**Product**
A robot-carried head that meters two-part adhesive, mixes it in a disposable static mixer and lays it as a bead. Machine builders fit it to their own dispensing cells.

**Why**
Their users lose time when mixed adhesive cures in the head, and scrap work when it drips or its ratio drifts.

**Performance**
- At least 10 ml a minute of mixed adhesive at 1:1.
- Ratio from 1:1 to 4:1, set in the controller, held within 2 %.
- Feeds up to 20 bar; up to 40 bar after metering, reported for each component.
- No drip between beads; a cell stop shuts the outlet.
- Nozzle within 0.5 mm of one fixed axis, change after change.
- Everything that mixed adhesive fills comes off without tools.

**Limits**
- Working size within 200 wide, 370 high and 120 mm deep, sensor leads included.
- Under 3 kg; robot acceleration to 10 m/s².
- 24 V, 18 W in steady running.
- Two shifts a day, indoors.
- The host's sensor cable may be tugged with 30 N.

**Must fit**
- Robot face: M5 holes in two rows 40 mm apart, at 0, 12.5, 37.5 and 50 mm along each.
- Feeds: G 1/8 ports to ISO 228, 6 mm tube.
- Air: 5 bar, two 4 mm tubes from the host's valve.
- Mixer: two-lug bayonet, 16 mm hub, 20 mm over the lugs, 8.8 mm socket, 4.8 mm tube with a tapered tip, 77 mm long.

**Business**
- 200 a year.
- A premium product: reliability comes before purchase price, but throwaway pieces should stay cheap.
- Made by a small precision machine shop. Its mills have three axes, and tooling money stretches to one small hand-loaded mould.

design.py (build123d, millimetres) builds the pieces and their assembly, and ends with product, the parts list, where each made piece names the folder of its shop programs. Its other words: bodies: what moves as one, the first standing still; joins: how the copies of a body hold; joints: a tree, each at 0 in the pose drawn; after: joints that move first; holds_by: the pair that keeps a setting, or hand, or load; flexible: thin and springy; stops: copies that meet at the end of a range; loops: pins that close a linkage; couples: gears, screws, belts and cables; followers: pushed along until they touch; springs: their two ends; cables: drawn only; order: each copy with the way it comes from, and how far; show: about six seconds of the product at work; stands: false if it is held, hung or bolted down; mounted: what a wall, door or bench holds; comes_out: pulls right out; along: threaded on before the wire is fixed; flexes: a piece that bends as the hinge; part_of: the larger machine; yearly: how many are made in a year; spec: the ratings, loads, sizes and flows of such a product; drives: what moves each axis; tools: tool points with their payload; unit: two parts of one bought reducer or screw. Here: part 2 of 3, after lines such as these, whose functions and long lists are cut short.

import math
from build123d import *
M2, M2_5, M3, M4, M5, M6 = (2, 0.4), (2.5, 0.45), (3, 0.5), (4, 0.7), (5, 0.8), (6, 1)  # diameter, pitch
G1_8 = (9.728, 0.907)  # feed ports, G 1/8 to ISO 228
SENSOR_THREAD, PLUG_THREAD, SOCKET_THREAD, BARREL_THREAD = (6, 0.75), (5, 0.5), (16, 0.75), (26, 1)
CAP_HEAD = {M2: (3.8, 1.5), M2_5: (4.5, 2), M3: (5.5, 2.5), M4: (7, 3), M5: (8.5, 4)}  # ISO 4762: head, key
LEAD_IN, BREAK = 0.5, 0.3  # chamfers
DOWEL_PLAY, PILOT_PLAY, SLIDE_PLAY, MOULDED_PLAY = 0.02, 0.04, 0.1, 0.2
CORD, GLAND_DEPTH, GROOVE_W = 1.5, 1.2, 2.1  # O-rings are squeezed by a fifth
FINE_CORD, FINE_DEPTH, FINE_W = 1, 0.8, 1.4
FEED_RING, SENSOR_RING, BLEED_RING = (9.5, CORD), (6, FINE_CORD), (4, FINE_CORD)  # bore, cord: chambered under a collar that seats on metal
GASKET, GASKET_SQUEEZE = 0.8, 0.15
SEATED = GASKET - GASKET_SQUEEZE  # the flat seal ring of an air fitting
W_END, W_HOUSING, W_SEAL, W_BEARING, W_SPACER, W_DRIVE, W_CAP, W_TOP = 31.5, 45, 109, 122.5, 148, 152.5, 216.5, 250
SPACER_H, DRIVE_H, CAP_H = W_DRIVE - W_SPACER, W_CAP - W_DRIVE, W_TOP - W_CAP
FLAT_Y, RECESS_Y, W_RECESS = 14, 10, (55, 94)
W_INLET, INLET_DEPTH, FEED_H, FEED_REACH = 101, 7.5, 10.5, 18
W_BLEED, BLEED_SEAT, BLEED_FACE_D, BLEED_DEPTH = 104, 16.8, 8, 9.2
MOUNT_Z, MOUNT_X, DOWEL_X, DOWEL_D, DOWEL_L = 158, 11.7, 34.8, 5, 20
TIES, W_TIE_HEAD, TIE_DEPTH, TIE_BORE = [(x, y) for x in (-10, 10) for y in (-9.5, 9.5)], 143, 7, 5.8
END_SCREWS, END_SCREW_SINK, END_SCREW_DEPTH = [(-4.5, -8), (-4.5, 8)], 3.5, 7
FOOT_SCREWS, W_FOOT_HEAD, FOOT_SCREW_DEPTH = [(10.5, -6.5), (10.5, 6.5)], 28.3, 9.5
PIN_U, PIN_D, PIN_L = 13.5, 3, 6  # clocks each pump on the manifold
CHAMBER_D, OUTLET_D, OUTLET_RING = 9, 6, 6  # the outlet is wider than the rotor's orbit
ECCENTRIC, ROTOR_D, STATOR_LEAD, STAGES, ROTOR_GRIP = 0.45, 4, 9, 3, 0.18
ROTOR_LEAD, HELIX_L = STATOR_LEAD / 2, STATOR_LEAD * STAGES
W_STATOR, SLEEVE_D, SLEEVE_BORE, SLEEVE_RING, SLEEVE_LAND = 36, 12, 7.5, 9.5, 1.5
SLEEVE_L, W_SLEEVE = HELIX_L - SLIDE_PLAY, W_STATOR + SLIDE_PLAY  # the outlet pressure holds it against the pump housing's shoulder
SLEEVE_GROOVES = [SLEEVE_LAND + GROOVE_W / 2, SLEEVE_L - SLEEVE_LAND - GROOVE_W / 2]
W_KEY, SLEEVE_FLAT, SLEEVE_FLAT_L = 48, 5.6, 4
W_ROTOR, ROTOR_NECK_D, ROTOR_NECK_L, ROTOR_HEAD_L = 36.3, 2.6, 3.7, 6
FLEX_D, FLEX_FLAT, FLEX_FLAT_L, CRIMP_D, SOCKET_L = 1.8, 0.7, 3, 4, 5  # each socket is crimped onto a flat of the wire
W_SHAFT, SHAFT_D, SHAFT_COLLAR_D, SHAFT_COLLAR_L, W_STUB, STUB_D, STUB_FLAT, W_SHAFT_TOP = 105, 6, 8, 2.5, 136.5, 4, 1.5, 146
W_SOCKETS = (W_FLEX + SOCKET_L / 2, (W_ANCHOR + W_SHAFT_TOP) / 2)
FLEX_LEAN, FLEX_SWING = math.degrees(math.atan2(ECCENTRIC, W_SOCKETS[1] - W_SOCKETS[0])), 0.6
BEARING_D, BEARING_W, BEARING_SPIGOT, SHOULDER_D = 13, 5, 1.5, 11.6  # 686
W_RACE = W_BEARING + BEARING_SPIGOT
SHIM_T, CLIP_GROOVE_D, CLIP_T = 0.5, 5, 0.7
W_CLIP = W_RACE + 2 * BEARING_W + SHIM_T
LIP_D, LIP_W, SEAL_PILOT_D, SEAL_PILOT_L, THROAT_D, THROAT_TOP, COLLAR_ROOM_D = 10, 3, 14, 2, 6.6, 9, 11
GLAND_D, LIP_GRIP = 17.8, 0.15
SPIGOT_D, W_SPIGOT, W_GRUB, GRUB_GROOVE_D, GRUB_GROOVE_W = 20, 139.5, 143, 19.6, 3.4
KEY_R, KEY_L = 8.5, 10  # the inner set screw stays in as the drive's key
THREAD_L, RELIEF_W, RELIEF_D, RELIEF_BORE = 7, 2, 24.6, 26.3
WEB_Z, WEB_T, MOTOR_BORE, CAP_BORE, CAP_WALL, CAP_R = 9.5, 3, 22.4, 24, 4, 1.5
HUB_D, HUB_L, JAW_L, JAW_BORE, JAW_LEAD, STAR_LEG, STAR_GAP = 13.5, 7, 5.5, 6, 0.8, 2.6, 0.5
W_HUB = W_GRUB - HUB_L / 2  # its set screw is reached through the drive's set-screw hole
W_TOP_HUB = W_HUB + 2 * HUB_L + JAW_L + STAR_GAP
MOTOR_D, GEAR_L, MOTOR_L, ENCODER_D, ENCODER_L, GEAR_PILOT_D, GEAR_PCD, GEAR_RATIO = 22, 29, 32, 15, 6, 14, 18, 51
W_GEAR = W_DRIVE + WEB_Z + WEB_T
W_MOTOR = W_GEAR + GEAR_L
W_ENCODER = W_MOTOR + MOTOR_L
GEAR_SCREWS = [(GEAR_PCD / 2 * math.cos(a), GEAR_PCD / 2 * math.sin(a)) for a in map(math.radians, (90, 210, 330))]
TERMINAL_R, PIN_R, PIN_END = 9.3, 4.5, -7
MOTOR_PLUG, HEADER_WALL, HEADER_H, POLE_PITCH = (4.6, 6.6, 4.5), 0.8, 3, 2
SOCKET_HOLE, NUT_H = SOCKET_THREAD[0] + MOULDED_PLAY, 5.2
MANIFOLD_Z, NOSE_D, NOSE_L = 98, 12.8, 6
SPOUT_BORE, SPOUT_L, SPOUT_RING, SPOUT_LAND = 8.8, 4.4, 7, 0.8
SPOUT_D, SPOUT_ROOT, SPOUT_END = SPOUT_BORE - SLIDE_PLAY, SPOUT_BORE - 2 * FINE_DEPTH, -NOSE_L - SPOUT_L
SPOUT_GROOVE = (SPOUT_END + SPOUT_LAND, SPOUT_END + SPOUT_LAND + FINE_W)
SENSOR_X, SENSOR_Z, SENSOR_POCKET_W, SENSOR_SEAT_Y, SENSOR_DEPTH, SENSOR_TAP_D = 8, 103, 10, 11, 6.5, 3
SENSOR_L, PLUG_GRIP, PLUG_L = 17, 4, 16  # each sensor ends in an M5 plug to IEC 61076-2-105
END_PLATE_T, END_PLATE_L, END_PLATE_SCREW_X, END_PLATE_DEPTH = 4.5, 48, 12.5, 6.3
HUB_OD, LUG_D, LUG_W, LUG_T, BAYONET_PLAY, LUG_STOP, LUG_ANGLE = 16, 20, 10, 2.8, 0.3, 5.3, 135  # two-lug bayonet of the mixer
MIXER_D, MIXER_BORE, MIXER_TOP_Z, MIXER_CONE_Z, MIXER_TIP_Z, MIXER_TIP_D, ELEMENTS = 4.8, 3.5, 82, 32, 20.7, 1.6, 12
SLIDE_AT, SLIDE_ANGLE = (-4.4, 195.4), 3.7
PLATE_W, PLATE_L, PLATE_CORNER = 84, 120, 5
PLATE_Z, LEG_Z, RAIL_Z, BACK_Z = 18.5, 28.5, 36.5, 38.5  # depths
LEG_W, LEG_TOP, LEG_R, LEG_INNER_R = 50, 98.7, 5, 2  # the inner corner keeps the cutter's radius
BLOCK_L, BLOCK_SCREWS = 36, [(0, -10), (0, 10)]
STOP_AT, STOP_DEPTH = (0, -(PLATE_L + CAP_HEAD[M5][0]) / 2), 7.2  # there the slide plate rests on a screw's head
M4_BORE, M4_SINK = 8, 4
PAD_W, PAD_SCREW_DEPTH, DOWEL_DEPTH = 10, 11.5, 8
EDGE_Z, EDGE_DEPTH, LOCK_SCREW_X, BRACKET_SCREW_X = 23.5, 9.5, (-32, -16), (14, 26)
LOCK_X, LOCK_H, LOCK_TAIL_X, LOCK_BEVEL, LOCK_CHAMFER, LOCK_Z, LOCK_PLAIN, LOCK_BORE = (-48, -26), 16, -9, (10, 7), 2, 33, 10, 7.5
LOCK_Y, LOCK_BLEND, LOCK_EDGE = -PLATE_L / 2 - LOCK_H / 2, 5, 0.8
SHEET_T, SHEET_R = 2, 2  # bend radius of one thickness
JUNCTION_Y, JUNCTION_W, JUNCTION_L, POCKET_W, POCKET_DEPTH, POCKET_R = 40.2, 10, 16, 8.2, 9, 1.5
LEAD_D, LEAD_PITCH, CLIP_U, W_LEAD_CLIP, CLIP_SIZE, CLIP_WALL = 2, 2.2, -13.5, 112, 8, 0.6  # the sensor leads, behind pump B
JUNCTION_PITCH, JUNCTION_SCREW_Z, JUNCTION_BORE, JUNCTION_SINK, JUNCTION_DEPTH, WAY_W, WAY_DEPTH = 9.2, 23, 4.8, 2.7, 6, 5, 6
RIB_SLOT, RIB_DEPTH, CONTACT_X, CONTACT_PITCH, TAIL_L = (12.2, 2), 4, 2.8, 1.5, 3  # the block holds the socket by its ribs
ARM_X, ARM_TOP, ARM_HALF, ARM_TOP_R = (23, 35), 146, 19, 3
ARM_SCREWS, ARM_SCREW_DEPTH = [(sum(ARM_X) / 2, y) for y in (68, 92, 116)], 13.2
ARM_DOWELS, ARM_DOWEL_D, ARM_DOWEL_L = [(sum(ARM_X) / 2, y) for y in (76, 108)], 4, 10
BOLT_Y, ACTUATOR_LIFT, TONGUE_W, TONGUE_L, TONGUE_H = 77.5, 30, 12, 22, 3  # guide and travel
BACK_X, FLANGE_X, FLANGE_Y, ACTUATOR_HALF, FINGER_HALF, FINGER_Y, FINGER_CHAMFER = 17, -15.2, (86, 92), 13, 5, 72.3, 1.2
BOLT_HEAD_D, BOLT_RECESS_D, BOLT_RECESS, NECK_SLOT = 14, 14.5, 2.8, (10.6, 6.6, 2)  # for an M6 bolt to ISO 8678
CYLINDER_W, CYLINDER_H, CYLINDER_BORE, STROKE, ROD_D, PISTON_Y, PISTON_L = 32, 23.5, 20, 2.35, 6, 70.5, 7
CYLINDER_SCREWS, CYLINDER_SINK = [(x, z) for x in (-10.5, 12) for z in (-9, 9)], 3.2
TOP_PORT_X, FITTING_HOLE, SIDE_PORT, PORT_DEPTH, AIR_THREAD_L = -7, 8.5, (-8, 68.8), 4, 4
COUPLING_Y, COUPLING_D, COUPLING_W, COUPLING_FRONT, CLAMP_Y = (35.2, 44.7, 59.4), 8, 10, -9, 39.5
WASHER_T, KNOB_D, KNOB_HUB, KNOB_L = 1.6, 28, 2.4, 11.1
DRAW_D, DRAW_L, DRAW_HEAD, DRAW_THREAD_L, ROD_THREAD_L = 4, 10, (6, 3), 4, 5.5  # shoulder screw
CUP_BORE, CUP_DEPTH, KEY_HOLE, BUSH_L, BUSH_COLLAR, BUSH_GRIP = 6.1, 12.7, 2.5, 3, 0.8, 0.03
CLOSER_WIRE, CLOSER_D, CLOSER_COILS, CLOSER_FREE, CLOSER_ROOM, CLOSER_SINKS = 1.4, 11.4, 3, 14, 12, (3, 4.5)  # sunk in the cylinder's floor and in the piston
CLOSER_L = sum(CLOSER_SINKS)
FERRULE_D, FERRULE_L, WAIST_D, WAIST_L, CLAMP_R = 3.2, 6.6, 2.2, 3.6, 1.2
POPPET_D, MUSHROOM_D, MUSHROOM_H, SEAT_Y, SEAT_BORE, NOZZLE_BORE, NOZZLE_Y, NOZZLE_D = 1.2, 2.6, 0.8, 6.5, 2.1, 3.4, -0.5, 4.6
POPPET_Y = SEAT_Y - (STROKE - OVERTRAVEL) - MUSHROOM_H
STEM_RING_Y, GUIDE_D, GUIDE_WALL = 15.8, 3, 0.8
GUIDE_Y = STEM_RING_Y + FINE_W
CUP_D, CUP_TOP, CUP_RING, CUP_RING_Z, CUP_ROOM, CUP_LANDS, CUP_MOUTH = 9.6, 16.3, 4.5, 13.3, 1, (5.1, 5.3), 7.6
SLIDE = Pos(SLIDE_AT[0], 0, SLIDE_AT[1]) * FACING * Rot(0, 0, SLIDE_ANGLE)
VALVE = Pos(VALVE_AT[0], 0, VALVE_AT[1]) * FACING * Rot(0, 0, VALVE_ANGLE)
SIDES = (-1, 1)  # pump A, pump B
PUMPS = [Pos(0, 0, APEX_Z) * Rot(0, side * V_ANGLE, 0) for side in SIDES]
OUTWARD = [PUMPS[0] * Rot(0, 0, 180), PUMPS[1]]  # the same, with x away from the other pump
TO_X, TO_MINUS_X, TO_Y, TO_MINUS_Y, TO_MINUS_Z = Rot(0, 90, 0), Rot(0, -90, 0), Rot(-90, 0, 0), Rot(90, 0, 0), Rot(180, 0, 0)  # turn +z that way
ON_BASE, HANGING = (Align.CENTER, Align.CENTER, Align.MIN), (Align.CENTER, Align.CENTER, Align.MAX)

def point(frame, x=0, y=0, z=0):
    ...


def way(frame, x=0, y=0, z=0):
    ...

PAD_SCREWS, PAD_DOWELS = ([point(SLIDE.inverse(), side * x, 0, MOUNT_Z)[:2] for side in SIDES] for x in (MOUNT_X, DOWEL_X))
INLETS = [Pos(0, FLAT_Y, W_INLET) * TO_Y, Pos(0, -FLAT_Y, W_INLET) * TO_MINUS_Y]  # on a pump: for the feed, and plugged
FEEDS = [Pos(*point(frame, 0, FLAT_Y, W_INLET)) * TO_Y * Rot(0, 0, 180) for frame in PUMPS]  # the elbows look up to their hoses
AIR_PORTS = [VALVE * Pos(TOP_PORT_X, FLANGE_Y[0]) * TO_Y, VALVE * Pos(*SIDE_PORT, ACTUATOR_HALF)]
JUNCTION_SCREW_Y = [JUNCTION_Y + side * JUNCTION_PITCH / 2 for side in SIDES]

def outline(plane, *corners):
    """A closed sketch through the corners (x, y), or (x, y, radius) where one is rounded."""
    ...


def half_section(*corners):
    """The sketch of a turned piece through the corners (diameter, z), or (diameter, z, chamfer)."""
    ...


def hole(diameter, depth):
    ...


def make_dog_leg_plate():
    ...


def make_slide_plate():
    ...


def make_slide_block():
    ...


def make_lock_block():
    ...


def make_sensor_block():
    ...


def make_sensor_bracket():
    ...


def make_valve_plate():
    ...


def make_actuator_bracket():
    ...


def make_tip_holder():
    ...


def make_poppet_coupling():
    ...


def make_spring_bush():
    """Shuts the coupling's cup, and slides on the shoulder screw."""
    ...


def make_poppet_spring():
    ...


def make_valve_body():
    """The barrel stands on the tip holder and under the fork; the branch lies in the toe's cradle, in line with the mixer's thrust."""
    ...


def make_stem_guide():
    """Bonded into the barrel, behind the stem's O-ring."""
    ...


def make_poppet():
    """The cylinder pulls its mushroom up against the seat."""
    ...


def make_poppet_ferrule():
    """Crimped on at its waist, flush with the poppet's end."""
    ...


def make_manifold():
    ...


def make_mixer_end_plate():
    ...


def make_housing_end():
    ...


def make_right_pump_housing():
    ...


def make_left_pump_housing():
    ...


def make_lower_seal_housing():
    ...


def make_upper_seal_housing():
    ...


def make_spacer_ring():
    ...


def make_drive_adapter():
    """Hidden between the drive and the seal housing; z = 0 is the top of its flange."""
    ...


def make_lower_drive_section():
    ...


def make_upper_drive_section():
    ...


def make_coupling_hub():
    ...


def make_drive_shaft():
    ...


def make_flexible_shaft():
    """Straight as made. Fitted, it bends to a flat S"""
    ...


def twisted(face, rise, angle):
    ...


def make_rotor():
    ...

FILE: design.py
def make_stator_sleeve():
    """Its ends take the pump's thrust; an O-ring near each seals it."""
    outside = SLEEVE_D - PILOT_PLAY
    with BuildPart() as sleeve:
        revolve(half_section((SLEEVE_BORE, 0), (outside, 0, BREAK), (outside, SLEEVE_L, BREAK), (SLEEVE_BORE, SLEEVE_L)), Axis.Z)
        with BuildSketch(Plane.XZ), Locations(*((SLEEVE_D / 2, z) for z in SLEEVE_GROOVES)):
            Rectangle(2 * GLAND_DEPTH, GROOVE_W)
        revolve(axis=Axis.Z, mode=Mode.SUBTRACT)
        with Locations((0, -SLEEVE_FLAT, W_KEY - W_SLEEVE)):  # flat for the set screw
            Box(SLEEVE_D, 1, SLEEVE_FLAT_L, align=(Align.CENTER, Align.MAX, Align.CENTER), mode=Mode.SUBTRACT)
    return sleeve.part


def stator_cavity(width=ROTOR_D - ROTOR_GRIP):
    """The two-start helix that the rotor runs in, a half lead longer than the stator at each end."""
    with BuildSketch() as slot:
        SlotCenterToCenter(4 * ECCENTRIC, width)
    half_lead = twisted(slot.face(), ROTOR_LEAD, 180)
    return [Pos(0, 0, W_ROTOR - W_SLEEVE + k * ROTOR_LEAD) * half_lead for k in range(-1, 2 * STAGES + 1)]


def make_stator():
    """Moulded and bonded in its sleeve."""
    with BuildPart() as stator:
        Cylinder(SLEEVE_BORE / 2, SLEEVE_L, align=ON_BASE)
        for turn in stator_cavity():
            add(turn, mode=Mode.SUBTRACT)
    return stator.part


# ---------------------------------------------------------------- bought: fasteners, bearings, seals
def hexagon(across, low, high, mode=Mode.ADD):
    with BuildSketch() as sketch:
        RegularPolygon(across / 2, 6, major_radius=False)
    extrude(Pos(0, 0, low) * sketch.sketch, high - low, mode=mode)


def make_cap_screw(thread, length):
    d, (head, key) = thread[0], CAP_HEAD[thread]
    with BuildPart() as screw:
        revolve(half_section((0, -length), (d, -length, 0.12 * d), (d, 0), (head, 0), (head, d, 0.1 * d), (0, d)), Axis.Z)
        hexagon(key, 0.45 * d, d, Mode.SUBTRACT)
    return screw.part


def ring_chamber(ring):
    """The groove for a captive O-ring (bore, cord) in a face that bears on z = 0."""
    bore, cord = ring
    return half_section((bore - 0.7 * cord, 0), (bore + 2 * cord, 0), (bore + 2 * cord, 0.8 * cord), (bore - 0.7 * cord, 0.8 * cord))


def make_bleed_screw():
    with BuildPart() as screw:
        add(make_cap_screw(M4, 8))
        revolve(ring_chamber(BLEED_RING), Axis.Z, mode=Mode.SUBTRACT)
    return screw.part


def make_shoulder_screw():
    head, height = DRAW_HEAD
    with BuildPart() as screw:
        revolve(half_section((0, -DRAW_L - DRAW_THREAD_L), (M3[0], -DRAW_L - DRAW_THREAD_L, 0.36), (M3[0], -DRAW_L), (DRAW_D, -DRAW_L), (DRAW_D, 0), (head, 0), (head, height, BREAK), (0, height)), Axis.Z)
        hexagon(2, 1.2, height, Mode.SUBTRACT)
    return screw.part


def make_button_screw():
    with BuildPart() as screw:
        revolve(half_section((0, -10), (3, -10, 0.36), (3, 0), (5.7, 0), (5.7, 0.25), (5.2, 0.66), (4, 1.25), (2.6, 1.65), (0, 1.65)), Axis.Z)
        hexagon(2, 0.6, 1.65, Mode.SUBTRACT)
    return screw.part


def make_set_screw(length):
    with BuildPart() as screw:
        revolve(half_section((0, -length), (3, -length, 0.36), (3, 0), (0, 0)), Axis.Z)
        hexagon(1.5, -2, 0, Mode.SUBTRACT)
    return screw.part


def make_wing_screw(length):
    """DIN 316, M5."""
    with BuildPart() as screw:
        revolve(half_section((0, -length), (5, -length, 0.6), (5, 0), (11, 0), (9, 6.5), (0, 6.5)), Axis.Z)
        for side in SIDES:
            extrude(outline(Plane.XZ, (side * 3, 1), (side * 5.5, 1), (side * 13.8, 7, 3.5), (side * 10.5, 15, 3), (side * 3, 6)), 1.25, both=True)
    return screw.part


def make_carriage_bolt():
    """ISO 8678, M6 x 25."""
    with BuildPart() as bolt:
        revolve(half_section((0, -25), (6, -25, 0.7), (6, 0), (BOLT_HEAD_D, 0), (BOLT_HEAD_D, 0.7), (10.5, 2.3), (5, 3.4), (0, 3.6)), Axis.Z)
        Box(6.4, 6.4, 3, align=HANGING)
    return bolt.part


def make_star_knob():
    with BuildPart() as knob:
        with Locations((0, 0, KNOB_HUB)):
            Cylinder(KNOB_D / 2, KNOB_L - KNOB_HUB, align=ON_BASE)
        fillet(knob.edges().filter_by(GeomType.CIRCLE), 2.2)
        with PolarLocations(KNOB_D / 2 + 4, 6):
            Cylinder(7.5, KNOB_L, align=ON_BASE, mode=Mode.SUBTRACT)
        Cylinder(8.8, KNOB_HUB, align=ON_BASE)
        with Locations(TO_MINUS_Z):
            hole(M6[0], KNOB_L - 0.9)
    return knob.part


def make_ring(bore, outside, thickness):
    with BuildPart() as ring:
        Cylinder(outside / 2, thickness, align=ON_BASE)
        Cylinder(bore / 2, thickness, align=ON_BASE, mode=Mode.SUBTRACT)
    return ring.part


def make_dowel(diameter, length):
    with BuildPart() as pin:
        revolve(half_section((0, 0), (diameter, 0, diameter / 10), (diameter, length, diameter / 10), (0, length)), Axis.Z)
    return pin.part


def make_diamond_pin():
    """Its shank is p6; where it stands out, it is relieved along x."""
    with BuildPart() as pin:
        add(make_dowel(DOWEL_D, DOWEL_L))
        add(make_dowel(DOWEL_D + 0.02, DOWEL_DEPTH))
        for side in SIDES:
            extrude(outline(Plane.XY.offset(DOWEL_DEPTH), (0, 3), (side * 2, 0), (0, -3), (side * DOWEL_D, -3), (side * DOWEL_D, 3)), DOWEL_L, dir=(0, 0, 1), mode=Mode.SUBTRACT)
    return pin.part


def make_o_ring(bore, cord=CORD):
    with BuildPart() as ring:
        Torus((bore + cord) / 2, cord / 2)
    return ring.part


def make_e_clip():
    with BuildPart() as clip:
        add(make_ring(CLIP_GROOVE_D, 11, CLIP_T))
        extrude(outline(Plane.XY, (0, -2.05), (2, -2.05), (6, -3), (6, 3), (2, 2.05), (0, 2.05)), CLIP_T, mode=Mode.SUBTRACT)
    return clip.part


def make_lip_seal():
    """A U-cup, open toward the fluid, at its free sizes."""
    lip, outside = SHAFT_D - LIP_GRIP, LIP_D + LIP_GRIP
    with BuildPart() as seal:
        revolve(half_section((lip, 0), (7, 0), (7.4, 1.8), (8.8, 1.8), (9, 0), (outside, 0), (outside, LIP_W), (6.3, LIP_W), (lip, 1)), Axis.Z)
    return seal.part


def make_coupling_star():
    with BuildPart() as star:
        with BuildSketch():
            with PolarLocations(0, 2, angular_range=180):
                Rectangle(HUB_D, STAR_LEG + 0.1)  # the legs are pressed between the jaws
            Circle(HUB_D / 2 - 0.2, mode=Mode.INTERSECT)
            Circle(JAW_BORE / 2 - 0.2)
        extrude(amount=JAW_L)
        chamfer([edge for end in (0, -1) for edge in star.edges().group_by(Axis.Z)[end].filter_by(GeomType.LINE)], LEAD_IN)
    return star.part


# ---------------------------------------------------------------- bought: gearmotor with encoder, socket, sensors
def make_gearbox_case():
    pilot = GEAR_PILOT_D - 0.02
    with BuildPart() as case:
        revolve(half_section((STUB_D + 0.04, -2), (pilot, -2, BREAK), (pilot, 0), (MOTOR_D, 0, BREAK), (MOTOR_D, GEAR_L), (6, GEAR_L), (6, GEAR_L - 2), (18, GEAR_L - 2), (18, 8), (STUB_D + 0.04, 8)), Axis.Z)
        with Locations(*(Pos(*at) * TO_MINUS_Z for at in GEAR_SCREWS)):
            hole(M2[0], 4.5)
    return case.part


def make_gearbox_output():
    end = W_TOP_HUB - HUB_L - W_GEAR
    with BuildPart() as output:
        revolve(half_section((0, end), (STUB_D - 0.02, end, BREAK), (STUB_D - 0.02, 8.1), (0, 8.1)), Axis.Z)
        for stage in range(3):
            with Locations((0, 0, 8.1 + 6 * stage)):
                Cylinder(8, 2, align=ON_BASE)
                with PolarLocations(5.5, 3):
                    Cylinder(3.2, 6, align=ON_BASE)
        with Locations((STUB_FLAT, 0, end)):
            Box(STUB_D, STUB_D, HUB_L, align=(Align.MIN, Align.CENTER, Align.MIN), mode=Mode.SUBTRACT)
    return output.part


def make_motor_stator():
    with BuildPart() as stator:
        revolve(half_section((2.04, 0), (MOTOR_D, 0, BREAK), (MOTOR_D, MOTOR_L, BREAK), (2.04, MOTOR_L), (2.04, MOTOR_L - 5), (15.6, MOTOR_L - 5), (15.6, 3), (2.04, 3)), Axis.Z)
        with Locations(*((side * TERMINAL_R, 0, MOTOR_L) for side in SIDES)):
            Box(0.5, 1.8, 2.5, align=ON_BASE)
    return stator.part


def make_motor_rotor():
    """Shaft, sun pinion, winding and commutator."""
    with BuildPart() as rotor:
        revolve(half_section((0, -6.5), (4.3, -6.5), (4.3, -2.5), (2, -2.5), (2, 3.1), (15, 3.1, 1), (15, 22, 1), (5, 22), (5, MOTOR_L - 5.1), (2, MOTOR_L - 5.1), (2, MOTOR_L + 3.5), (0, MOTOR_L + 3.5)), Axis.Z)
    return rotor.part


def make_encoder_housing():
    """With a keyed six-pole header for motor and encoder."""
    wide, long, _ = MOTOR_PLUG
    with BuildPart() as housing:
        revolve(half_section((13, 0), (ENCODER_D, 0), (ENCODER_D, ENCODER_L, BREAK), (0, ENCODER_L), (0, 4), (13, 4)), Axis.Z)
        with Locations((0, 0, ENCODER_L)):
            Box(wide + 2 * HEADER_WALL, long + 2 * HEADER_WALL, HEADER_H, align=ON_BASE)
            add(make_motor_plug(grip=0), mode=Mode.SUBTRACT)
    return housing.part


def make_motor_plug(grip=0.05):
    wide, long, high = MOTOR_PLUG
    with BuildPart() as plug:
        Box(wide + grip, long, high, align=ON_BASE)
        with Locations((0, long / 2)):  # key
            Box(1.2, 2 * HEADER_WALL, high, align=ON_BASE)
    return plug.part


def make_cable_connection():
    """Eight-pole panel socket, fitted from inside; its key slot faces +x."""
    d, flange = SOCKET_THREAD[0], -CAP_WALL - 1.5
    with BuildPart() as socket:
        revolve(half_section((0, flange), (20, flange), (20, -CAP_WALL), (d, -CAP_WALL), (d, 9.4, LEAD_IN), (14.5, 9.4), (14.5, 13.5, BREAK), (11.5, 13.5, BREAK), (11.5, 6), (0, 6)), Axis.Z)
        with Locations((5.7, 0, 13.5)):
            Box(1.6, 1.6, 6, align=HANGING, mode=Mode.SUBTRACT)
        with Locations((0, 0, PIN_END)), PolarLocations(PIN_R, 8):
            Cylinder(0.5, 11 - PIN_END, align=ON_BASE)
    return socket.part


def make_socket_nut():
    with BuildPart() as nut:
        revolve(half_section((SOCKET_THREAD[0], 0), (20, 0), (20, 2.8, BREAK), (18, 2.8), (18, NUT_H, BREAK), (SOCKET_THREAD[0], NUT_H)), Axis.Z)
        with Locations((0, 0, NUT_H)):  # slots for its key
            Box(20, 2, 1.5, align=HANGING, mode=Mode.SUBTRACT)
    return nut.part


def make_pressure_sensor():
    d, top = SENSOR_THREAD[0], SENSOR_L + PLUG_GRIP
    with BuildPart() as sensor:
        revolve(half_section((0, -7.6), (5, -7.6), (5, -5.3), (d, -5.3), (d, 0), (9.4, 0), (9.4, 1.5), (d, 1.5), (d, SENSOR_L, BREAK), (PLUG_THREAD[0], SENSOR_L), (PLUG_THREAD[0], top, BREAK),
                             (3.4, top), (3.4, SENSOR_L + 1), (0, SENSOR_L + 1)), Axis.Z)
        hexagon(8, 1.5, 5.5)
        revolve(ring_chamber(SENSOR_RING), Axis.Z, mode=Mode.SUBTRACT)
        with Locations((1.6, 0, top)):  # key
            Box(0.8, 0.6, PLUG_GRIP - 1, align=HANGING)
    return sensor.part


def make_sensor_plug():
    """Moulded on its lead; only the nut turns."""
    with BuildPart() as plug:
        revolve(half_section((PLUG_THREAD[0], 0), (6.5, 0, BREAK), (6.5, 6, BREAK), (5.6, 6), (5.6, PLUG_L - 4), (3.4, PLUG_L), (0, PLUG_L), (0, 1.2), (3.2, 1.2), (3.2, PLUG_GRIP),
                             (PLUG_THREAD[0], PLUG_GRIP)), Axis.Z)
        with Locations((1.6, 0, PLUG_GRIP)):
            Box(1, 0.8, PLUG_GRIP, align=HANGING, mode=Mode.SUBTRACT)
    return plug.part


def make_sensor_socket():
    """Six-pole latching socket for both pressure sensors, with crimp contacts."""
    size, cavity = POCKET_W - SLIDE_PLAY, CONTACT_X - POCKET_W / 2
    with BuildPart() as socket:
        with BuildSketch():
            RectangleRounded(size, size, POCKET_R)
        extrude(amount=POCKET_DEPTH)
        with Locations((-size / 2, 0, POCKET_DEPTH / 2)):
            Box(RIB_DEPTH - BREAK, RIB_SLOT[0] - RIB_SLOT[1], RIB_SLOT[1] - SLIDE_PLAY, align=(Align.MIN, Align.CENTER, Align.CENTER))
        with Locations((0, 0, POCKET_DEPTH)):
            with Locations((cavity, 0)):
                Box(4.2, 6.2, 6, align=HANGING, mode=Mode.SUBTRACT)
                with Locations((0, 0, -1.5)), GridLocations(CONTACT_PITCH, CONTACT_PITCH, 2, 3):
                    Box(0.5, 0.5, POCKET_DEPTH - 1.5 + TAIL_L, align=HANGING)
            with Locations((2.4, 0)):
                Box(1.6, 5, 4, align=HANGING, mode=Mode.SUBTRACT)
    return socket.part


def make_lead_clip():
    """Open toward -x."""
    with BuildPart() as clip:
        Box(CLIP_SIZE, CLIP_SIZE, LEAD_PITCH + 2 * CLIP_WALL, align=ON_BASE)
        with Locations((0, 0, CLIP_WALL)):
            Box(2 * LEAD_PITCH + 1, CLIP_SIZE, LEAD_PITCH, align=ON_BASE, mode=Mode.SUBTRACT)
            Box(CLIP_SIZE, CLIP_SIZE, LEAD_D - CLIP_WALL, align=(Align.MAX, Align.CENTER, Align.MIN), mode=Mode.SUBTRACT)
    return clip.part


# ---------------------------------------------------------------- bought: fluid and air
def make_elbow(thread, thread_l, across, height, body, reach, tube, bore):
    """Swivel push-in elbow; its mouth faces +y."""
    with BuildPart() as elbow:
        revolve(half_section((0, -thread_l), (thread[0], -thread_l, BREAK), (thread[0], 0), (0, 0)), Axis.Z)
        hexagon(across, 0, 3)
        with Locations((0, 0, 3)):
            Cylinder(body / 2 - LEAD_IN, height - 3, align=ON_BASE)
        with Locations(Pos(0, 0, height) * TO_Y):
            Sphere(body / 2 - 0.2)
            Cylinder(body / 2 - LEAD_IN - 0.1, reach / 2, align=ON_BASE)
            with Locations((0, 0, reach)):
                Cylinder(body / 2, reach / 2, align=HANGING)
                hole(tube, reach * 0.6)
                hole(bore, reach + bore / 2)
        with Locations((0, 0, height)):
            hole(bore - 0.2, height + thread_l)
    return elbow.part


def make_feed_elbow():
    with BuildPart() as elbow:
        add(make_elbow(G1_8, 6, 14, FEED_H, 12, FEED_REACH, 6, 4.5))
        revolve(ring_chamber(FEED_RING), Axis.Z, mode=Mode.SUBTRACT)
    return elbow.part


def make_straight_fitting():
    with BuildPart() as fitting:
        revolve(half_section((2, -AIR_THREAD_L), (M5[0], -AIR_THREAD_L, BREAK), (M5[0], 0), (8, 0), (8, 11), (6, 11), (6, 11.9), (8.2, 11.9), (8.2, 12.9, 0.2), (4, 12.9), (4, 2), (2, 2)), Axis.Z)
        hexagon(2, -AIR_THREAD_L, 2, Mode.SUBTRACT)  # tightened from inside
    return fitting.part


def make_blind_plug():
    with BuildPart() as plug:
        revolve(half_section((0, -6), (G1_8[0], -6, LEAD_IN), (G1_8[0], 0), (14, 0), (14, 3, BREAK), (0, 3)), Axis.Z)
        hexagon(5, -2, 3, Mode.SUBTRACT)
        revolve(ring_chamber(FEED_RING), Axis.Z, mode=Mode.SUBTRACT)
    return plug.part


def make_mixer_collar():
    seat, top, bore, floor = MIXER_TOP_Z - MANIFOLD_Z, -MOULDED_PLAY, NOSE_D + MOULDED_PLAY, -NOSE_L - BREAK
    with BuildPart() as collar:
        revolve(half_section((bore, top, LEAD_IN), (HUB_OD, top), (HUB_OD, -9), (15, -9), (15, -16.8, 1.2), (11, -16.8), (7, -19.3), (7, -21.2), (MIXER_D, -21.2), (MIXER_D, seat), (MIXER_BORE, seat),
                             (SPOUT_BORE, SPOUT_END - BREAK), (SPOUT_BORE, floor - 1.2), (SPOUT_BORE + 1, floor), (bore, floor)), Axis.Z)
        with BuildSketch(Plane.XY.offset(top)):
            Circle(LUG_D / 2)
            Rectangle(LUG_D + 1, LUG_W, rotation=LUG_ANGLE, mode=Mode.INTERSECT)
            Circle(HUB_OD / 2 - LEAD_IN, mode=Mode.SUBTRACT)
        extrude(amount=-LUG_T)
        chamfer(collar.edges().filter_by(GeomType.LINE).filter_by_position(Axis.Z, top - LUG_T - 0.01, top - LUG_T + 0.01), LEAD_IN)  # leads the lugs onto their ledges
        with Locations((0, 0, -9)), PolarLocations(HUB_OD / 2, 2, LUG_ANGLE):  # a rib marks each lug
            Box(1.2, 1.6, 4, align=ON_BASE)
        with Locations((0, 0, -9.7)), PolarLocations(7.6, 28):  # grip
            hole(1, 7.1)
    return collar.part


def make_mixer_tube():
    top, cone = MIXER_TOP_Z - MIXER_TIP_Z, MIXER_CONE_Z - MIXER_TIP_Z
    with BuildPart() as tube:
        revolve(half_section((1, 0), (MIXER_TIP_D, 0), (MIXER_D - 2 * BREAK, cone - BREAK), (MIXER_D, cone), (MIXER_D, top), (MIXER_BORE, top), (MIXER_BORE, cone), (MIXER_BORE - 2 * BREAK, cone - BREAK)), Axis.Z)
    return tube.part


def make_mixing_elements():
    """Half turns, left and right by turns, each across the one before."""
    pitch = (MIXER_TOP_Z - MIXER_CONE_Z - 2) / ELEMENTS
    with BuildSketch() as blade:
        Rectangle(MIXER_BORE - SLIDE_PLAY, 0.5)
    with BuildPart() as elements:
        for k in range(ELEMENTS):
            add(Pos(0, 0, k * pitch) * Rot(0, 0, 90 * k) * twisted(blade.face(), pitch, 180 * (-1) ** k))
    return elements.part


def make_cylinder_body():
    top, half, room = FLANGE_Y[0], ACTUATOR_HALF, PISTON_L + STROKE
    with BuildPart() as body:
        with Locations((0, top - CYLINDER_H / 2)):
            Box(CYLINDER_W, CYLINDER_H, 2 * half)
        with Locations(Pos(0, PISTON_Y + room) * TO_Y):
            hole(CYLINDER_BORE, room)
            hole(CLOSER_ROOM, room + CLOSER_SINKS[0])
            hole(ROD_D + 0.05, CYLINDER_H)
        with Locations(Pos(TOP_PORT_X, top) * TO_Y):
            hole(M5[0], PORT_DEPTH)
            hole(2, top - PISTON_Y - room)
        with Locations((*SIDE_PORT, half)):
            hole(M5[0], PORT_DEPTH)
            hole(2, half + 1)
        with Locations(Pos(SIDE_PORT[0], PISTON_Y) * TO_Y):
            hole(1.8, PISTON_Y - SIDE_PORT[1])
        with Locations(*(Pos(x, top, z) * TO_Y for x, z in CYLINDER_SCREWS)):
            hole(M3[0], 6.5)
    return body.part


def make_piston():
    piston, roof, top = (y - COUPLING_Y[2] for y in (PISTON_Y, PISTON_Y + CLOSER_SINKS[1], PISTON_Y + PISTON_L))
    with BuildPart() as rod:
        revolve(half_section((0, 0), (ROD_D, 0, BREAK), (ROD_D, roof), (CLOSER_ROOM, roof), (CLOSER_ROOM, piston), (CYLINDER_BORE - 0.05, piston, LEAD_IN), (CYLINDER_BORE - 0.05, top, LEAD_IN), (0, top)), Axis.Z)
        with Locations(TO_MINUS_Z):
            hole(M3[0], ROD_THREAD_L)
    return rod.part


def make_closing_spring():
    """Stands under the piston, round the rod."""
    return make_ring(CLOSER_D - 2 * CLOSER_WIRE, CLOSER_D, CLOSER_L)


if __name__ == "__main__":
    def on_pumps(piece, *places, frames=PUMPS):
        """Copies on pump A, then on pump B; a number is a station on the axis."""
        return [frame * (place if isinstance(place, Location) else Pos(0, 0, place)) * piece for frame in frames for place in places]

    m4x16, m4x8, m3x8_set = make_cap_screw(M4, 16), make_cap_screw(M4, 8), make_set_screw(8)
    pad_dowels = [SLIDE * Pos(*at, RECESS_Y + DOWEL_DEPTH) * Rot(0, 0, -SLIDE_ANGLE) * TO_MINUS_Z for at in PAD_DOWELS]
    hubs = [Pos(0, 0, W_HUB), Pos(0, 0, W_TOP_HUB) * TO_MINUS_Z]
    races = (W_RACE, W_RACE + BEARING_W)
    sensors = [Pos(side * SENSOR_X, SENSOR_SEAT_Y, SENSOR_Z) * TO_Y for side in SIDES]
    bleed = Pos(BLEED_SEAT, 0, W_BLEED) * TO_X
    assembly = Compound(children=[
        SLIDE * Pos(0, 0, LEG_Z) * make_dog_leg_plate(),  # Dog-leg plate-1
        VALVE * make_valve_plate(),  # Valve plate-1
        *[VALVE * Pos(x, y, BACK_Z - M4_SINK) * m4x16 for x, y in ARM_SCREWS],  # Screw M4x16
        *[VALVE * Pos(x, y, LEG_Z - ARM_DOWEL_L / 2) * make_dowel(ARM_DOWEL_D, ARM_DOWEL_L) for x, y in ARM_DOWELS],  # Dowel 4x10
        VALVE * TO_Y * make_tip_holder(),  # Tip holder-1
        SLIDE * Pos(*STOP_AT, LEG_Z) * TO_MINUS_Z * make_cap_screw(M5, 6),  # Stop screw-1

        SLIDE * make_slide_plate(),  # Slide plate-1
        SLIDE * Pos(0, 0, LEG_Z) * make_slide_block(),  # Slide block-1
        *[SLIDE * Pos(*at, PLATE_Z + M4_SINK) * TO_MINUS_Z * m4x16 for at in BLOCK_SCREWS],  # Screw M4x16
        SLIDE * Pos(0, LOCK_Y) * make_lock_block(),  # Lock block-1
        *[SLIDE * Pos(x, LOCK_Y - LOCK_H / 2 + M4_SINK, EDGE_Z) * TO_MINUS_Y * make_cap_screw(M4, 20) for x in LOCK_SCREW_X],  # Screw M4x20
        SLIDE * Pos(-LEG_W / 2 - 25, LOCK_Y, LOCK_Z) * TO_MINUS_X * Rot(0, 0, 8) * make_wing_screw(25),  # Lock wing screw-1
        SLIDE * make_sensor_bracket(),  # Sensor bracket-1
        *[SLIDE * Pos(x, -PLATE_L / 2 - SHEET_T, EDGE_Z) * TO_MINUS_Y * m4x8 for x in BRACKET_SCREW_X],  # Screw M4x8
        SLIDE * Pos(PLATE_W / 2, JUNCTION_Y, PLATE_Z) * make_sensor_block(),  # Sensor block-1
        *[SLIDE * Pos(PLATE_W / 2 + JUNCTION_W - JUNCTION_SINK, y, JUNCTION_SCREW_Z) * TO_X * make_cap_screw(M2_5, 12) for y in JUNCTION_SCREW_Y],  # Screw M2.5x12
        SLIDE * Pos((PLATE_W + POCKET_W) / 2, JUNCTION_Y, RAIL_Z - POCKET_DEPTH) * make_sensor_socket(),  # Sensor socket-1
        PUMPS[1] * Pos(CLIP_U, -PLATE_Z, W_LEAD_CLIP) * TO_Y * make_lead_clip(),  # Lead clip-1
        pad_dowels[0] * make_dowel(DOWEL_D, DOWEL_L),  # Dowel 5x20-1
        pad_dowels[1] * make_diamond_pin(),  # Diamond pin-1
        *[Pos(side * MOUNT_X, RECESS_Y, MOUNT_Z) * TO_Y * make_cap_screw(M5, 30) for side in SIDES],  # Screw M5x30

        Pos(0, 0, MANIFOLD_Z) * make_manifold(),  # Manifold-1
        Pos(0, 0, MANIFOLD_Z) * make_mixer_end_plate(),  # Mixer end plate-1
        *[Pos(side * END_PLATE_SCREW_X, 0, MANIFOLD_Z - END_PLATE_T) * TO_MINUS_Z * make_button_screw() for side in SIDES],  # Button screw M3x10
        Pos(0, 0, MANIFOLD_Z + sum(SPOUT_GROOVE) / 2) * make_o_ring(SPOUT_RING, FINE_CORD),  # Mixer O-ring-1
        Pos(0, 0, MANIFOLD_Z) * make_mixer_collar(),  # Mixer collar-1
        Pos(0, 0, MIXER_TIP_Z) * make_mixer_tube(),  # Mixer tube-1
        Pos(0, 0, MIXER_CONE_Z) * make_mixing_elements(),  # Mixing elements-1
        *[place * make_pressure_sensor() for place in sensors],  # Pressure sensor
        *[place * Pos(0, 0, FINE_DEPTH / 2) * make_o_ring(*SENSOR_RING) for place in sensors],  # Sensor seal ring
        *[place * Pos(0, 0, SENSOR_L) * make_sensor_plug() for place in sensors],  # Sensor plug
        *on_pumps(make_dowel(PIN_D, PIN_L), Pos(PIN_U, 0, W_END - PIN_L / 2), frames=OUTWARD),  # Dowel 3x6
        *on_pumps(make_cap_screw(M3, 25), *(Pos(*at, W_FOOT_HEAD) * TO_MINUS_Z for at in FOOT_SCREWS), frames=OUTWARD),  # Screw M3x25

        *on_pumps(make_o_ring(OUTLET_RING), W_END + GLAND_DEPTH / 2),  # Outlet O-ring
        *on_pumps(make_housing_end(), W_END, frames=OUTWARD),  # Housing end
        *on_pumps(make_cap_screw(M3, 16), *(Pos(*at, W_END + END_SCREW_SINK) * TO_MINUS_Z for at in END_SCREWS), frames=OUTWARD),  # Screw M3x16
        PUMPS[0] * Pos(0, 0, W_HOUSING) * make_left_pump_housing(),  # Left pump housing-1
        PUMPS[1] * Pos(0, 0, W_HOUSING) * make_right_pump_housing(),  # Right pump housing-1
        *on_pumps(make_stator_sleeve(), W_SLEEVE),  # Stator sleeve
        *on_pumps(make_stator(), W_SLEEVE),  # Stator
        *on_pumps(make_o_ring(SLEEVE_RING), *(W_SLEEVE + z for z in SLEEVE_GROOVES)),  # Stator O-ring
        *on_pumps(m3x8_set, Pos(0, -SLEEVE_FLAT - 8, W_KEY) * TO_MINUS_Y),  # Stator set screw
        *on_pumps(make_o_ring(*FEED_RING), *(port * Pos(0, 0, GLAND_DEPTH / 2) for port in INLETS)),  # Feed seal ring
        *[place * make_feed_elbow() for place in FEEDS],  # Feed elbow
        *on_pumps(make_blind_plug(), INLETS[1]),  # Blind plug
        *on_pumps(make_o_ring(*BLEED_RING), bleed * Pos(0, 0, FINE_DEPTH / 2), frames=OUTWARD),  # Bleed seal ring
        *on_pumps(make_bleed_screw(), bleed, frames=OUTWARD),  # Bleed screw
        *on_pumps(make_o_ring(SEAL_PILOT_D), W_SEAL - GLAND_DEPTH / 2),  # Chamber O-ring
        *on_pumps(make_lower_seal_housing(), W_SEAL),  # Lower seal housing
        *on_pumps(make_lip_seal(), W_SEAL - SEAL_PILOT_L, W_SEAL - SEAL_PILOT_L + LIP_W),  # Lip seal

        *on_pumps(make_upper_seal_housing(), W_BEARING),  # Upper seal housing
        *on_pumps(make_cap_screw(M3, 40), *(Pos(*at, W_TIE_HEAD) for at in TIES)),  # Screw M3x40
        *on_pumps(make_ring(8.7, BEARING_D, BEARING_W), *races),  # Bearing outer ring
        *on_pumps(make_ring(SHAFT_D, 8.2, BEARING_W), *races),  # Bearing inner ring
        *on_pumps(make_rotor(), Pos(ECCENTRIC, 0, W_ROTOR)),  # Rotor
        *on_pumps(make_flexible_shaft(), Pos(ECCENTRIC, 0, W_SOCKETS[0]) * Rot(0, -FLEX_LEAN, 0) * Pos(0, 0, -SOCKET_L / 2)),  # Flexible shaft
        *on_pumps(make_drive_shaft(), W_SHAFT),  # Drive shaft
        *on_pumps(make_ring(SHAFT_D + SLIDE_PLAY, SHAFT_COLLAR_D, SHIM_T), W_CLIP - SHIM_T),  # Shim
        *on_pumps(make_e_clip(), W_CLIP),  # E-clip
        *on_pumps(make_coupling_hub(), *hubs),  # Coupling hub
        *on_pumps(make_set_screw(4), *(hub * Pos(STUB_FLAT + 4, 0, HUB_L / 2) * TO_X for hub in hubs)),  # Hub set screw
        *on_pumps(make_coupling_star(), W_HUB + HUB_L + STAR_GAP / 2),  # Coupling star

        *on_pumps(make_spacer_ring(), W_SPACER),  # Spacer ring
        *on_pumps(make_drive_adapter(), W_DRIVE, frames=OUTWARD),  # Drive adapter
        *on_pumps(m3x8_set, Pos(GRUB_GROOVE_D / 2 + 8, 0, W_GRUB) * TO_X, frames=OUTWARD),  # Drive set screw
        *on_pumps(make_set_screw(KEY_L), Pos(-KEY_R - KEY_L, 0, W_GRUB) * TO_MINUS_X, frames=OUTWARD),  # Drive key screw
        *on_pumps(make_lower_drive_section(), W_DRIVE),  # Lower drive section
        *on_pumps(make_cap_screw(M2, 6), *(Pos(*at, W_DRIVE + WEB_Z) * TO_MINUS_Z for at in GEAR_SCREWS)),  # Screw M2x6
        *on_pumps(make_gearbox_case(), W_GEAR),  # Gearbox case
        *on_pumps(make_gearbox_output(), W_GEAR),  # Gearbox output
        *on_pumps(make_motor_stator(), W_MOTOR),  # Motor stator
        *on_pumps(make_motor_rotor(), W_MOTOR),  # Motor rotor
        *on_pumps(make_ring(2, 12, 1), W_ENCODER + 2),  # Encoder disc
        *on_pumps(make_encoder_housing(), W_ENCODER),  # Encoder housing
        *on_pumps(make_motor_plug(), W_ENCODER + ENCODER_L),  # Motor plug
        *on_pumps(make_upper_drive_section(), W_CAP),  # Upper drive section
        *on_pumps(make_cable_connection(), W_TOP),  # Cable connection
        *on_pumps(make_socket_nut(), W_TOP),  # Socket nut

        VALVE * make_actuator_bracket(),  # Actuator bracket-1
        VALVE * Pos(BACK_X + BOLT_RECESS, BOLT_Y) * TO_MINUS_X * make_carriage_bolt(),  # Carriage bolt-1
        VALVE * Pos(ARM_X[1], BOLT_Y) * TO_X * make_ring(6.4, 18, WASHER_T),  # Knob washer-1
        VALVE * Pos(ARM_X[1] + WASHER_T, BOLT_Y) * TO_X * make_star_knob(),  # Star knob-1
        VALVE * make_cylinder_body(),  # Air cylinder body-1
        *[VALVE * Pos(x, FLANGE_Y[1] - CYLINDER_SINK, z) * TO_Y * make_cap_screw(M3, 8) for x, z in CYLINDER_SCREWS],  # Screw M3x8
        *[port * Pos(0, 0, -GASKET_SQUEEZE / 2) * make_ring(5, 7, GASKET) for port in AIR_PORTS],  # Air seal ring
        AIR_PORTS[0] * Pos(0, 0, SEATED) * make_straight_fitting(),  # Straight air fitting-1
        AIR_PORTS[1] * Pos(0, 0, SEATED) * make_elbow(M5, AIR_THREAD_L, 7, 8, 9, 16, 4, 2.4),  # Elbow air fitting-1
        VALVE * Pos(0, COUPLING_Y[2]) * TO_Y * make_piston(),  # Air cylinder piston-1
        VALVE * Pos(0, PISTON_Y - CLOSER_SINKS[0]) * TO_Y * make_closing_spring(),  # Air cylinder spring-1
        VALVE * Pos(0, COUPLING_Y[0]) * make_poppet_coupling(),  # Poppet coupling-1
        VALVE * Pos(0, COUPLING_Y[2] - DRAW_L) * TO_MINUS_Y * make_shoulder_screw(),  # Shoulder screw-1
        VALVE * Pos(0, COUPLING_Y[2] - DRAW_L) * TO_Y * make_poppet_spring(),  # Poppet spring-1
        VALVE * Pos(0, COUPLING_Y[2] - BUSH_L) * TO_Y * make_spring_bush(),  # Spring bush-1
        VALVE * Pos(0, CLAMP_Y, -CLAMP_R - 10) * TO_MINUS_Z * make_wing_screw(10),  # Poppet wing screw-1
        VALVE * TO_Y * make_valve_body(),  # Valve body-1
        Pos(0, 0, MIXER_TIP_Z + CUP_RING_Z) * make_o_ring(CUP_RING),  # Valve O-ring-1
        VALVE * Pos(0, STEM_RING_Y + FINE_W / 2) * TO_Y * make_o_ring(POPPET_D, FINE_CORD),  # Stem O-ring-1
        VALVE * Pos(0, GUIDE_Y) * TO_Y * make_stem_guide(),  # Stem guide-1
        VALVE * Pos(0, POPPET_Y) * TO_Y * make_poppet(),  # Poppet-1
        VALVE * Pos(0, CLAMP_Y) * TO_Y * make_poppet_ferrule(),  # Poppet ferrule-1
    ])


# ---------------------------------------------------------------- product
ALUMINIUM, SILVER, GOLD, PALE_GOLD = "aluminium 6061-T6", "anodised aluminium", "#cfc596 anodised aluminium", "#d8d4b8 anodised aluminium"
GEARMOTOR = "planetary gearbox 51:1, 22 mm, with DC motor 24 V 8 W and 512-line encoder"
CYLINDER = "short-stroke air cylinder, double acting, with 46 N spring that draws the rod in, bore 20 mm, stroke 2.35 mm"
PAD_PINS = ["Dowel 5x20-1", "Diamond pin-1"]
MIXER = "static mixer 3.5 x 12 elements with bayonet collar"


def made(name, material=ALUMINIUM, finish=SILVER, **more):
    return {name: {"folder": name.lower().replace("-", "_").replace(" ", "_"), "material": material, "finish": finish, **more}}


def unit(name, material, finish, grams, *threads):
    return {"bought": name, "material": material, "finish": finish, "grams": grams, **({"threads": list(threads)} if threads else {})}


def o_ring(bore, cord=CORD):
    return {"bought": f"ORING {bore}x{cord}", "material": "rubber FKM"}


def thread(male, size, start, end):
    start, end = ([0, 0, at] if isinstance(at, (int, float)) else list(at) for at in (start, end))
    return {"male": male, "d": size[0], "pitch": size[1], "from": start, "to": end}


def of_pump(k, *names):
    """The copies on pump k (0 or 1) of pieces given as a name, or as (name, copies a pump)."""
    pairs = [(name, 1) if isinstance(name, str) else name for name in names]
    return [f"{name}-{k * count + n + 1}" for name, count in pairs for n in range(count)]


def put(copies, direction=None, travel=0, **more):
    copies = [copies] if isinstance(copies, str) else copies
    return {"put": copies, **({"from": direction, "travel": travel} if direction else {}), **more}


def pump_joins(k):
    one = lambda name: f"{name}-{k + 1}"
    return [[one("Stator"), one("Stator sleeve"), "overmould"], [one("Flexible shaft"), one("Rotor"), "crimp"], [one("Flexible shaft"), one("Drive shaft"), "crimp"],
            [one("Dowel 3x6"), "Manifold-1", "press"], [PAD_PINS[k], "Slide plate-1", "press"], [one("Dowel 4x10"), "Valve plate-1", "press"], [one("Motor plug"), one("Encoder housing"), "press"],
            *([ring, one("Drive shaft"), "press"] for ring in of_pump(k, ("Bearing inner ring", 2))),
            *([seal, one("Lower seal housing"), "press"] for seal in of_pump(k, ("Lip seal", 2)))]


def pump_steps(k):
    """Builds pump k aside, with its drive, while all its screws can be reached."""
    frame, letter, mine = PUMPS[k], "AB"[k], lambda *names: of_pump(k, *names)
    up, down, across, out, front, back = way(frame, z=1), way(frame, z=-1), way(frame, x=1), way(OUTWARD[k], x=1), [0, 1, 0], [0, -1, 0]
    inner, outer, seals = mine(("Bearing inner ring", 2)), mine(("Bearing outer ring", 2)), mine(("Lip seal", 2))
    hubs, hub_screws, rings = mine(("Coupling hub", 2)), mine(("Hub set screw", 2)), mine(("Stator O-ring", 2))
    return [
        {"group": f"shaft {letter}", "steps": [
            put(mine("Drive shaft")), put(mine("Flexible shaft"), way(frame * Rot(0, -FLEX_LEAN, 0), z=-1), 44), put(mine("Rotor"), down, 8), put([inner[0], outer[0]], up, 25), put([inner[1], outer[1]], up, 20),
            put(mine("Shim"), up, 15), put(mine("E-clip"), way(frame, x=-1), 10)]},
        {"group": f"seal pack {letter}", "steps": [put(mine("Lower seal housing")), put(seals[1], down, 8), put(seals[0], down, 5)]},
        {"group": f"stator {letter}", "steps": [put(mine("Stator sleeve")), put(mine("Stator"), up, 30), put(rings[0], down, 5), put(rings[1], up, 5)]},
        {"group": f"pump {letter}", "steps": [
            put(mine("Upper seal housing")), put(f"@shaft {letter}", down, 30), put(f"@seal pack {letter}", down, 95), put(mine("Chamber O-ring"), down, 80),
            put(("Left", "Right")[k] + " pump housing-1", down, 80), put(mine(("Screw M3x40", 4)), up, 50), put(f"@stator {letter}", down, 36, lead=STATOR_LEAD, at=point(frame)),
            put(mine("Stator set screw"), back, 10), put(mine("Housing end"), down, 12), put(mine(("Screw M3x16", 2)), down, 22), put(mine("Outlet O-ring"), down, 5), put(mine("Bleed seal ring"), out, 5), put(mine("Bleed screw"), out, 10),
            put(mine(("Feed seal ring", 2))[1], back, 5), put(mine("Blind plug"), back, 8), put(hubs[0], up, 12), put(hub_screws[0], across, 18),
            put(mine("Drive key screw"), way(OUTWARD[k], x=-1), 12)]},
        {"group": f"gearmotor {letter}", "steps": [
            put(mine("Gearbox case", "Gearbox output", "Motor stator", "Motor rotor", "Encoder housing", "Encoder disc")), put(hubs[1], down, 10), put(hub_screws[1], across, 8)]},
        # The socket is plugged on and stands still while the upper section is screwed down round it.
        {"group": f"drive {letter}", "steps": [
            put(mine("Lower drive section")), put(f"@gearmotor {letter}", up, 80), put(mine(("Screw M2x6", 3)), down, 22), put(mine("Drive adapter"), down, 15),
            put(mine("Motor plug"), up, 6), put(mine("Cable connection"), up, 10), put(mine("Upper drive section"), up, 50), put(mine("Socket nut"), up, 16)]},
        {"group": f"driven pump {letter}", "steps": [
            put(f"@pump {letter}"), put(mine("Coupling star"), up, 10), put(mine("Spacer ring"), up, 10), put(f"@drive {letter}", up, 18), put(mine("Drive set screw"), out, 10)]},
    ]


def fit_pump(k):
    """Bolts pump k to the manifold."""
    up = way(PUMPS[k], z=1)
    return [put(of_pump(k, "Dowel 3x6"), up, 6), put(f"@driven pump {'AB'[k]}", up, 12), put(of_pump(k, ("Screw M3x25", 2)), way(PUMPS[k], z=-1), 32)]


def drive_wires(k):
    """The motor's own two wires to its header, and the socket's six from the plug"""
    frame, up, header = PUMPS[k], way(PUMPS[k], z=1), W_ENCODER + ENCODER_L
    colours = {1: "red plastic", -1: "black plastic"}
    motor = [{"d": 0.9, "finish": colours[side], "through": [
        ["head", point(frame, side * TERMINAL_R, 0, W_ENCODER + 2.5), up],
        *(["head", point(frame, side * r, 0, header + HEADER_H / 2), way(frame, x=-side)] for r in (5, MOTOR_PLUG[0] / 2 + HEADER_WALL))]} for side in SIDES]
    tails = [{"d": 0.7 if row else 0.9, "finish": "grey plastic" if row else colours[side], "through": [
        ["head", point(frame, side * POLE_PITCH / 2, row * POLE_PITCH, header + MOTOR_PLUG[2]), up],
        ["head", point(frame * Rot(0, 0, side * row * 45), side * PIN_R, 0, W_TOP + PIN_END), up]]} for side in SIDES for row in (-1, 0, 1)]
    return motor + tails


def sensor_lead(side):
    """From its plug up the front, back through the V, and behind pump B through the clip into the sensor block"""
    pump, up, aside = PUMPS[1], way(PUMPS[1], z=1), side * LEAD_PITCH / 2
    way_in, plug = lambda z: point(SLIDE, PLATE_W / 2 + CONTACT_X, JUNCTION_Y - aside, z), SENSOR_SEAT_Y + SENSOR_L + PLUG_L
    return {"d": LEAD_D, "finish": "black rubber", "through": [
        ["head", [side * SENSOR_X, plug, SENSOR_Z], [0, 1, 0]], ["head", [side * SENSOR_X, plug + 8, SENSOR_Z + 8], [0, 0, 1]],
        ["head", [aside, 19, 140], [0, -0.6, 0.8]], ["head", [aside, 0, 163], [0, -0.7, 0.7]],
        *(["head", point(pump, CLIP_U + aside, CLIP_WALL + LEAD_PITCH / 2 - PLATE_Z, W_LEAD_CLIP + end * (CLIP_SIZE / 2 + 1)), up] for end in SIDES),
        ["head", point(pump, aside - 18, -12, 148), up], ["head", tuple(Vector(way_in(PLATE_Z)) + way(pump, -5, 7, -5)), way(pump, 0.7, 0, 0.7)],
        ["head", way_in(PLATE_Z), way(SLIDE, z=1)], ["head", way_in(RAIL_Z - POCKET_DEPTH - TAIL_L), way(SLIDE, z=1)]]}


SLIDE_UP, SLIDE_DOWN, SLIDE_LEFT, SLIDE_RIGHT = way(SLIDE, y=1), way(SLIDE, y=-1), way(SLIDE, x=-1), way(SLIDE, x=1)
VALVE_UP, VALVE_DOWN, VALVE_IN, VALVE_OUT = way(VALVE, y=1), way(VALVE, y=-1), way(VALVE, x=-1), way(VALVE, x=1)
FRONT, BACK, DOWN = [0, 1, 0], [0, -1, 0], [0, 0, -1]
numbered = lambda name, first, last: [f"{name}-{n}" for n in range(first, last + 1)]
ON_EACH_PUMP = [
    "Screw M5x30", "Button screw M3x10", "Pressure sensor", "Sensor seal ring", "Sensor plug", "Dowel 3x6", ("Screw M3x25", 2), "Outlet O-ring", "Housing end", ("Screw M3x16", 2), "Stator sleeve", "Stator",
    "Stator set screw", ("Feed seal ring", 2), "Feed elbow", "Blind plug", "Bleed seal ring", "Bleed screw", "Chamber O-ring", "Lower seal housing", ("Lip seal", 2), "Upper seal housing", ("Screw M3x40", 4),
    ("Bearing outer ring", 2), "Spacer ring", "Drive adapter", "Drive set screw", "Lower drive section", ("Screw M2x6", 3), "Gearbox case", "Motor stator", "Encoder housing", "Upper drive section",
    ("Stator O-ring", 2), "Drive key screw", "Motor plug", "Cable connection", "Socket nut"]
ON_EACH_SHAFT = ["Drive shaft", ("Bearing inner ring", 2), "Shim", "E-clip", ("Coupling hub", 2), ("Hub set screw", 2), "Coupling star", "Gearbox output"]

product = {
    "name": "Dual dispensing valve end effector",
    "yearly": 200,
    "part_of": "dispensing robot",
    "stands": False,
    "mounted": ["Dog-leg plate-1"],
    "pieces": {
        **made("Dog-leg plate"), **made("Slide plate"), **made("Slide block"), **made("Lock block"), **made("Sensor block"), **made("Sensor bracket", "stainless steel 304", "stainless steel"),
        **made("Valve plate", finish=PALE_GOLD), **made("Actuator bracket", finish=GOLD), **made("Tip holder", "stainless steel 303", "stainless steel"),
        **made("Poppet coupling", "stainless steel 303", "stainless steel"), **made("Manifold"), **made("Mixer end plate"), **made("Housing end"), **made("Left pump housing"),
        **made("Right pump housing"), **made("Lower seal housing"), **made("Upper seal housing"), **made("Spacer ring"), **made("Coupling hub"),
        **made("Drive adapter", threads=[thread(True, BARREL_THREAD, RELIEF_W, THREAD_L)]),
        **made("Lower drive section", threads=[thread(False, BARREL_THREAD, 0, WEB_Z - RELIEF_W), thread(True, BARREL_THREAD, DRIVE_H + RELIEF_W, DRIVE_H + THREAD_L)]),
        **made("Upper drive section", threads=[thread(False, BARREL_THREAD, 0, WEB_Z - RELIEF_W)]),
        **made("Drive shaft", "stainless steel 316", "stainless steel"), **made("Flexible shaft", "stainless spring steel 301", "stainless steel", flexible=True),
        **made("Rotor", "stainless steel 316", "chrome"),  # from cold-drawn bar, for its neck
        **made("Stator sleeve", "stainless steel 316", "stainless steel"), **made("Stator", "rubber FKM", "black rubber"),
        **made("Spring bush", "brass C360", "brass"), **made("Poppet spring", "stainless steel 304", "stainless steel"), **made("Valve body", "resin", "clear"),
        **made("Stem guide", "stainless steel 304", "stainless steel"), **made("Poppet", "stainless steel 304", "stainless steel"), **made("Poppet ferrule", "stainless steel 304", "stainless steel"),

        **{f"Screw {size}": {"bought": f"ISO4762 {size}", "finish": "stainless steel"} for size in ("M2x6", "M2.5x12", "M3x8", "M3x16", "M3x25", "M3x40", "M4x8", "M4x16", "M4x20", "M5x30")},
        "Stop screw": {"bought": "ISO4762 M5x6", "finish": "stainless steel"}, "Button screw M3x10": {"bought": "ISO7380 M3x10", "finish": "stainless steel"},
        "Hub set screw": {"bought": "ISO4026 M3x4"}, "Drive key screw": {"bought": "ISO4026 M3x10", "finish": "blackened steel"},
        "Stator set screw": {"bought": "ISO4026 M3x8"}, "Drive set screw": {"bought": "ISO4026 M3x8", "finish": "blackened steel"},
        "Dowel 3x6": {"bought": "ISO2338 3x6"}, "Dowel 4x10": {"bought": "ISO2338 4x10"}, "Dowel 5x20": {"bought": "ISO2338 5x20"}, "E-clip": {"bought": "DIN6799 5"},
        "Bearing inner ring": {"bought": "BEARING 686"}, "Bearing outer ring": {"bought": "BEARING 686"},
        "Outlet O-ring": o_ring(OUTLET_RING), "Chamber O-ring": o_ring(SEAL_PILOT_D), "Stator O-ring": o_ring(SLEEVE_RING), "Mixer O-ring": o_ring(SPOUT_RING, FINE_CORD),
        "Valve O-ring": o_ring(CUP_RING), "Stem O-ring": o_ring(POPPET_D, FINE_CORD),
        "Sensor seal ring": o_ring(*SENSOR_RING), "Feed seal ring": o_ring(*FEED_RING), "Bleed seal ring": o_ring(*BLEED_RING),
        "Diamond pin": unit("diamond locating pin 5 x 20", "tool steel O1", "steel", 2.2),
        "Bleed screw": unit("sealing socket cap screw M4 x 8, grooved for an O-ring", "stainless steel 316", "stainless steel", 1.7, thread(True, M4, 0, -8)),
        "Shoulder screw": unit("precision shoulder screw 4 x 10, M3", "stainless steel 303", "stainless steel", 1.8, thread(True, M3, -DRAW_L, -DRAW_L - DRAW_THREAD_L)),
        "Lead clip": unit("self-adhesive cable clip 8 x 8", "PA6", "black plastic", 0.1),
        "Shim": unit("shim ring 6 x 8 x 0.5", "stainless steel 304", "stainless steel", 0.1),
        "Knob washer": unit("large washer M6, 6.4 x 18 x 1.6", "stainless steel 304", "stainless steel", 2.8),
        "Air seal ring": unit("flat seal ring NBR 5 x 7 x 0.8", "rubber NBR", "black rubber", 0.02),
        "Lip seal": {**unit("rotary lip seal 6 x 10 x 3, UHMW polyethylene", "HDPE", "white plastic", 0.1), "flexible": True},  # HDPE stands for UHMW-PE
        "Coupling star": unit("jaw coupling star 13, polyurethane 92 Shore A", "TPU", "red plastic", 0.4),
        "Lock wing screw": unit("wing screw DIN 316 M5 x 25", "stainless steel 304", "stainless steel", 11, thread(True, M5, 0, -25)),
        "Poppet wing screw": unit("wing screw DIN 316 M5 x 10", "stainless steel 304", "stainless steel", 9, thread(True, M5, 0, -10)),
        "Carriage bolt": unit("carriage bolt ISO 8678 M6 x 25, small head", "stainless steel 304", "stainless steel", 8, thread(True, M6, -3, -25)),
        "Star knob": unit("star knob 28 with M6 insert", "PA6-GF30", "light grey plastic", 9, thread(False, M6, 0, KNOB_L - 0.9)),
        "Gearbox case": unit(GEARMOTOR, "steel C45", "steel", 44, *(thread(False, M2, (*at, 0), (*at, 4.5)) for at in GEAR_SCREWS)),
        "Gearbox output": unit(GEARMOTOR, "steel C45", "steel", 22),
        "Motor stator": unit(GEARMOTOR, "mild steel S235", "blackened steel", 48), "Motor rotor": unit(GEARMOTOR, "copper", "copper", 16),
        "Encoder housing": unit(GEARMOTOR, "PBT-GF30", "black plastic", 2), "Encoder disc": unit(GEARMOTOR, "stainless steel 304", "stainless steel", 0.5),
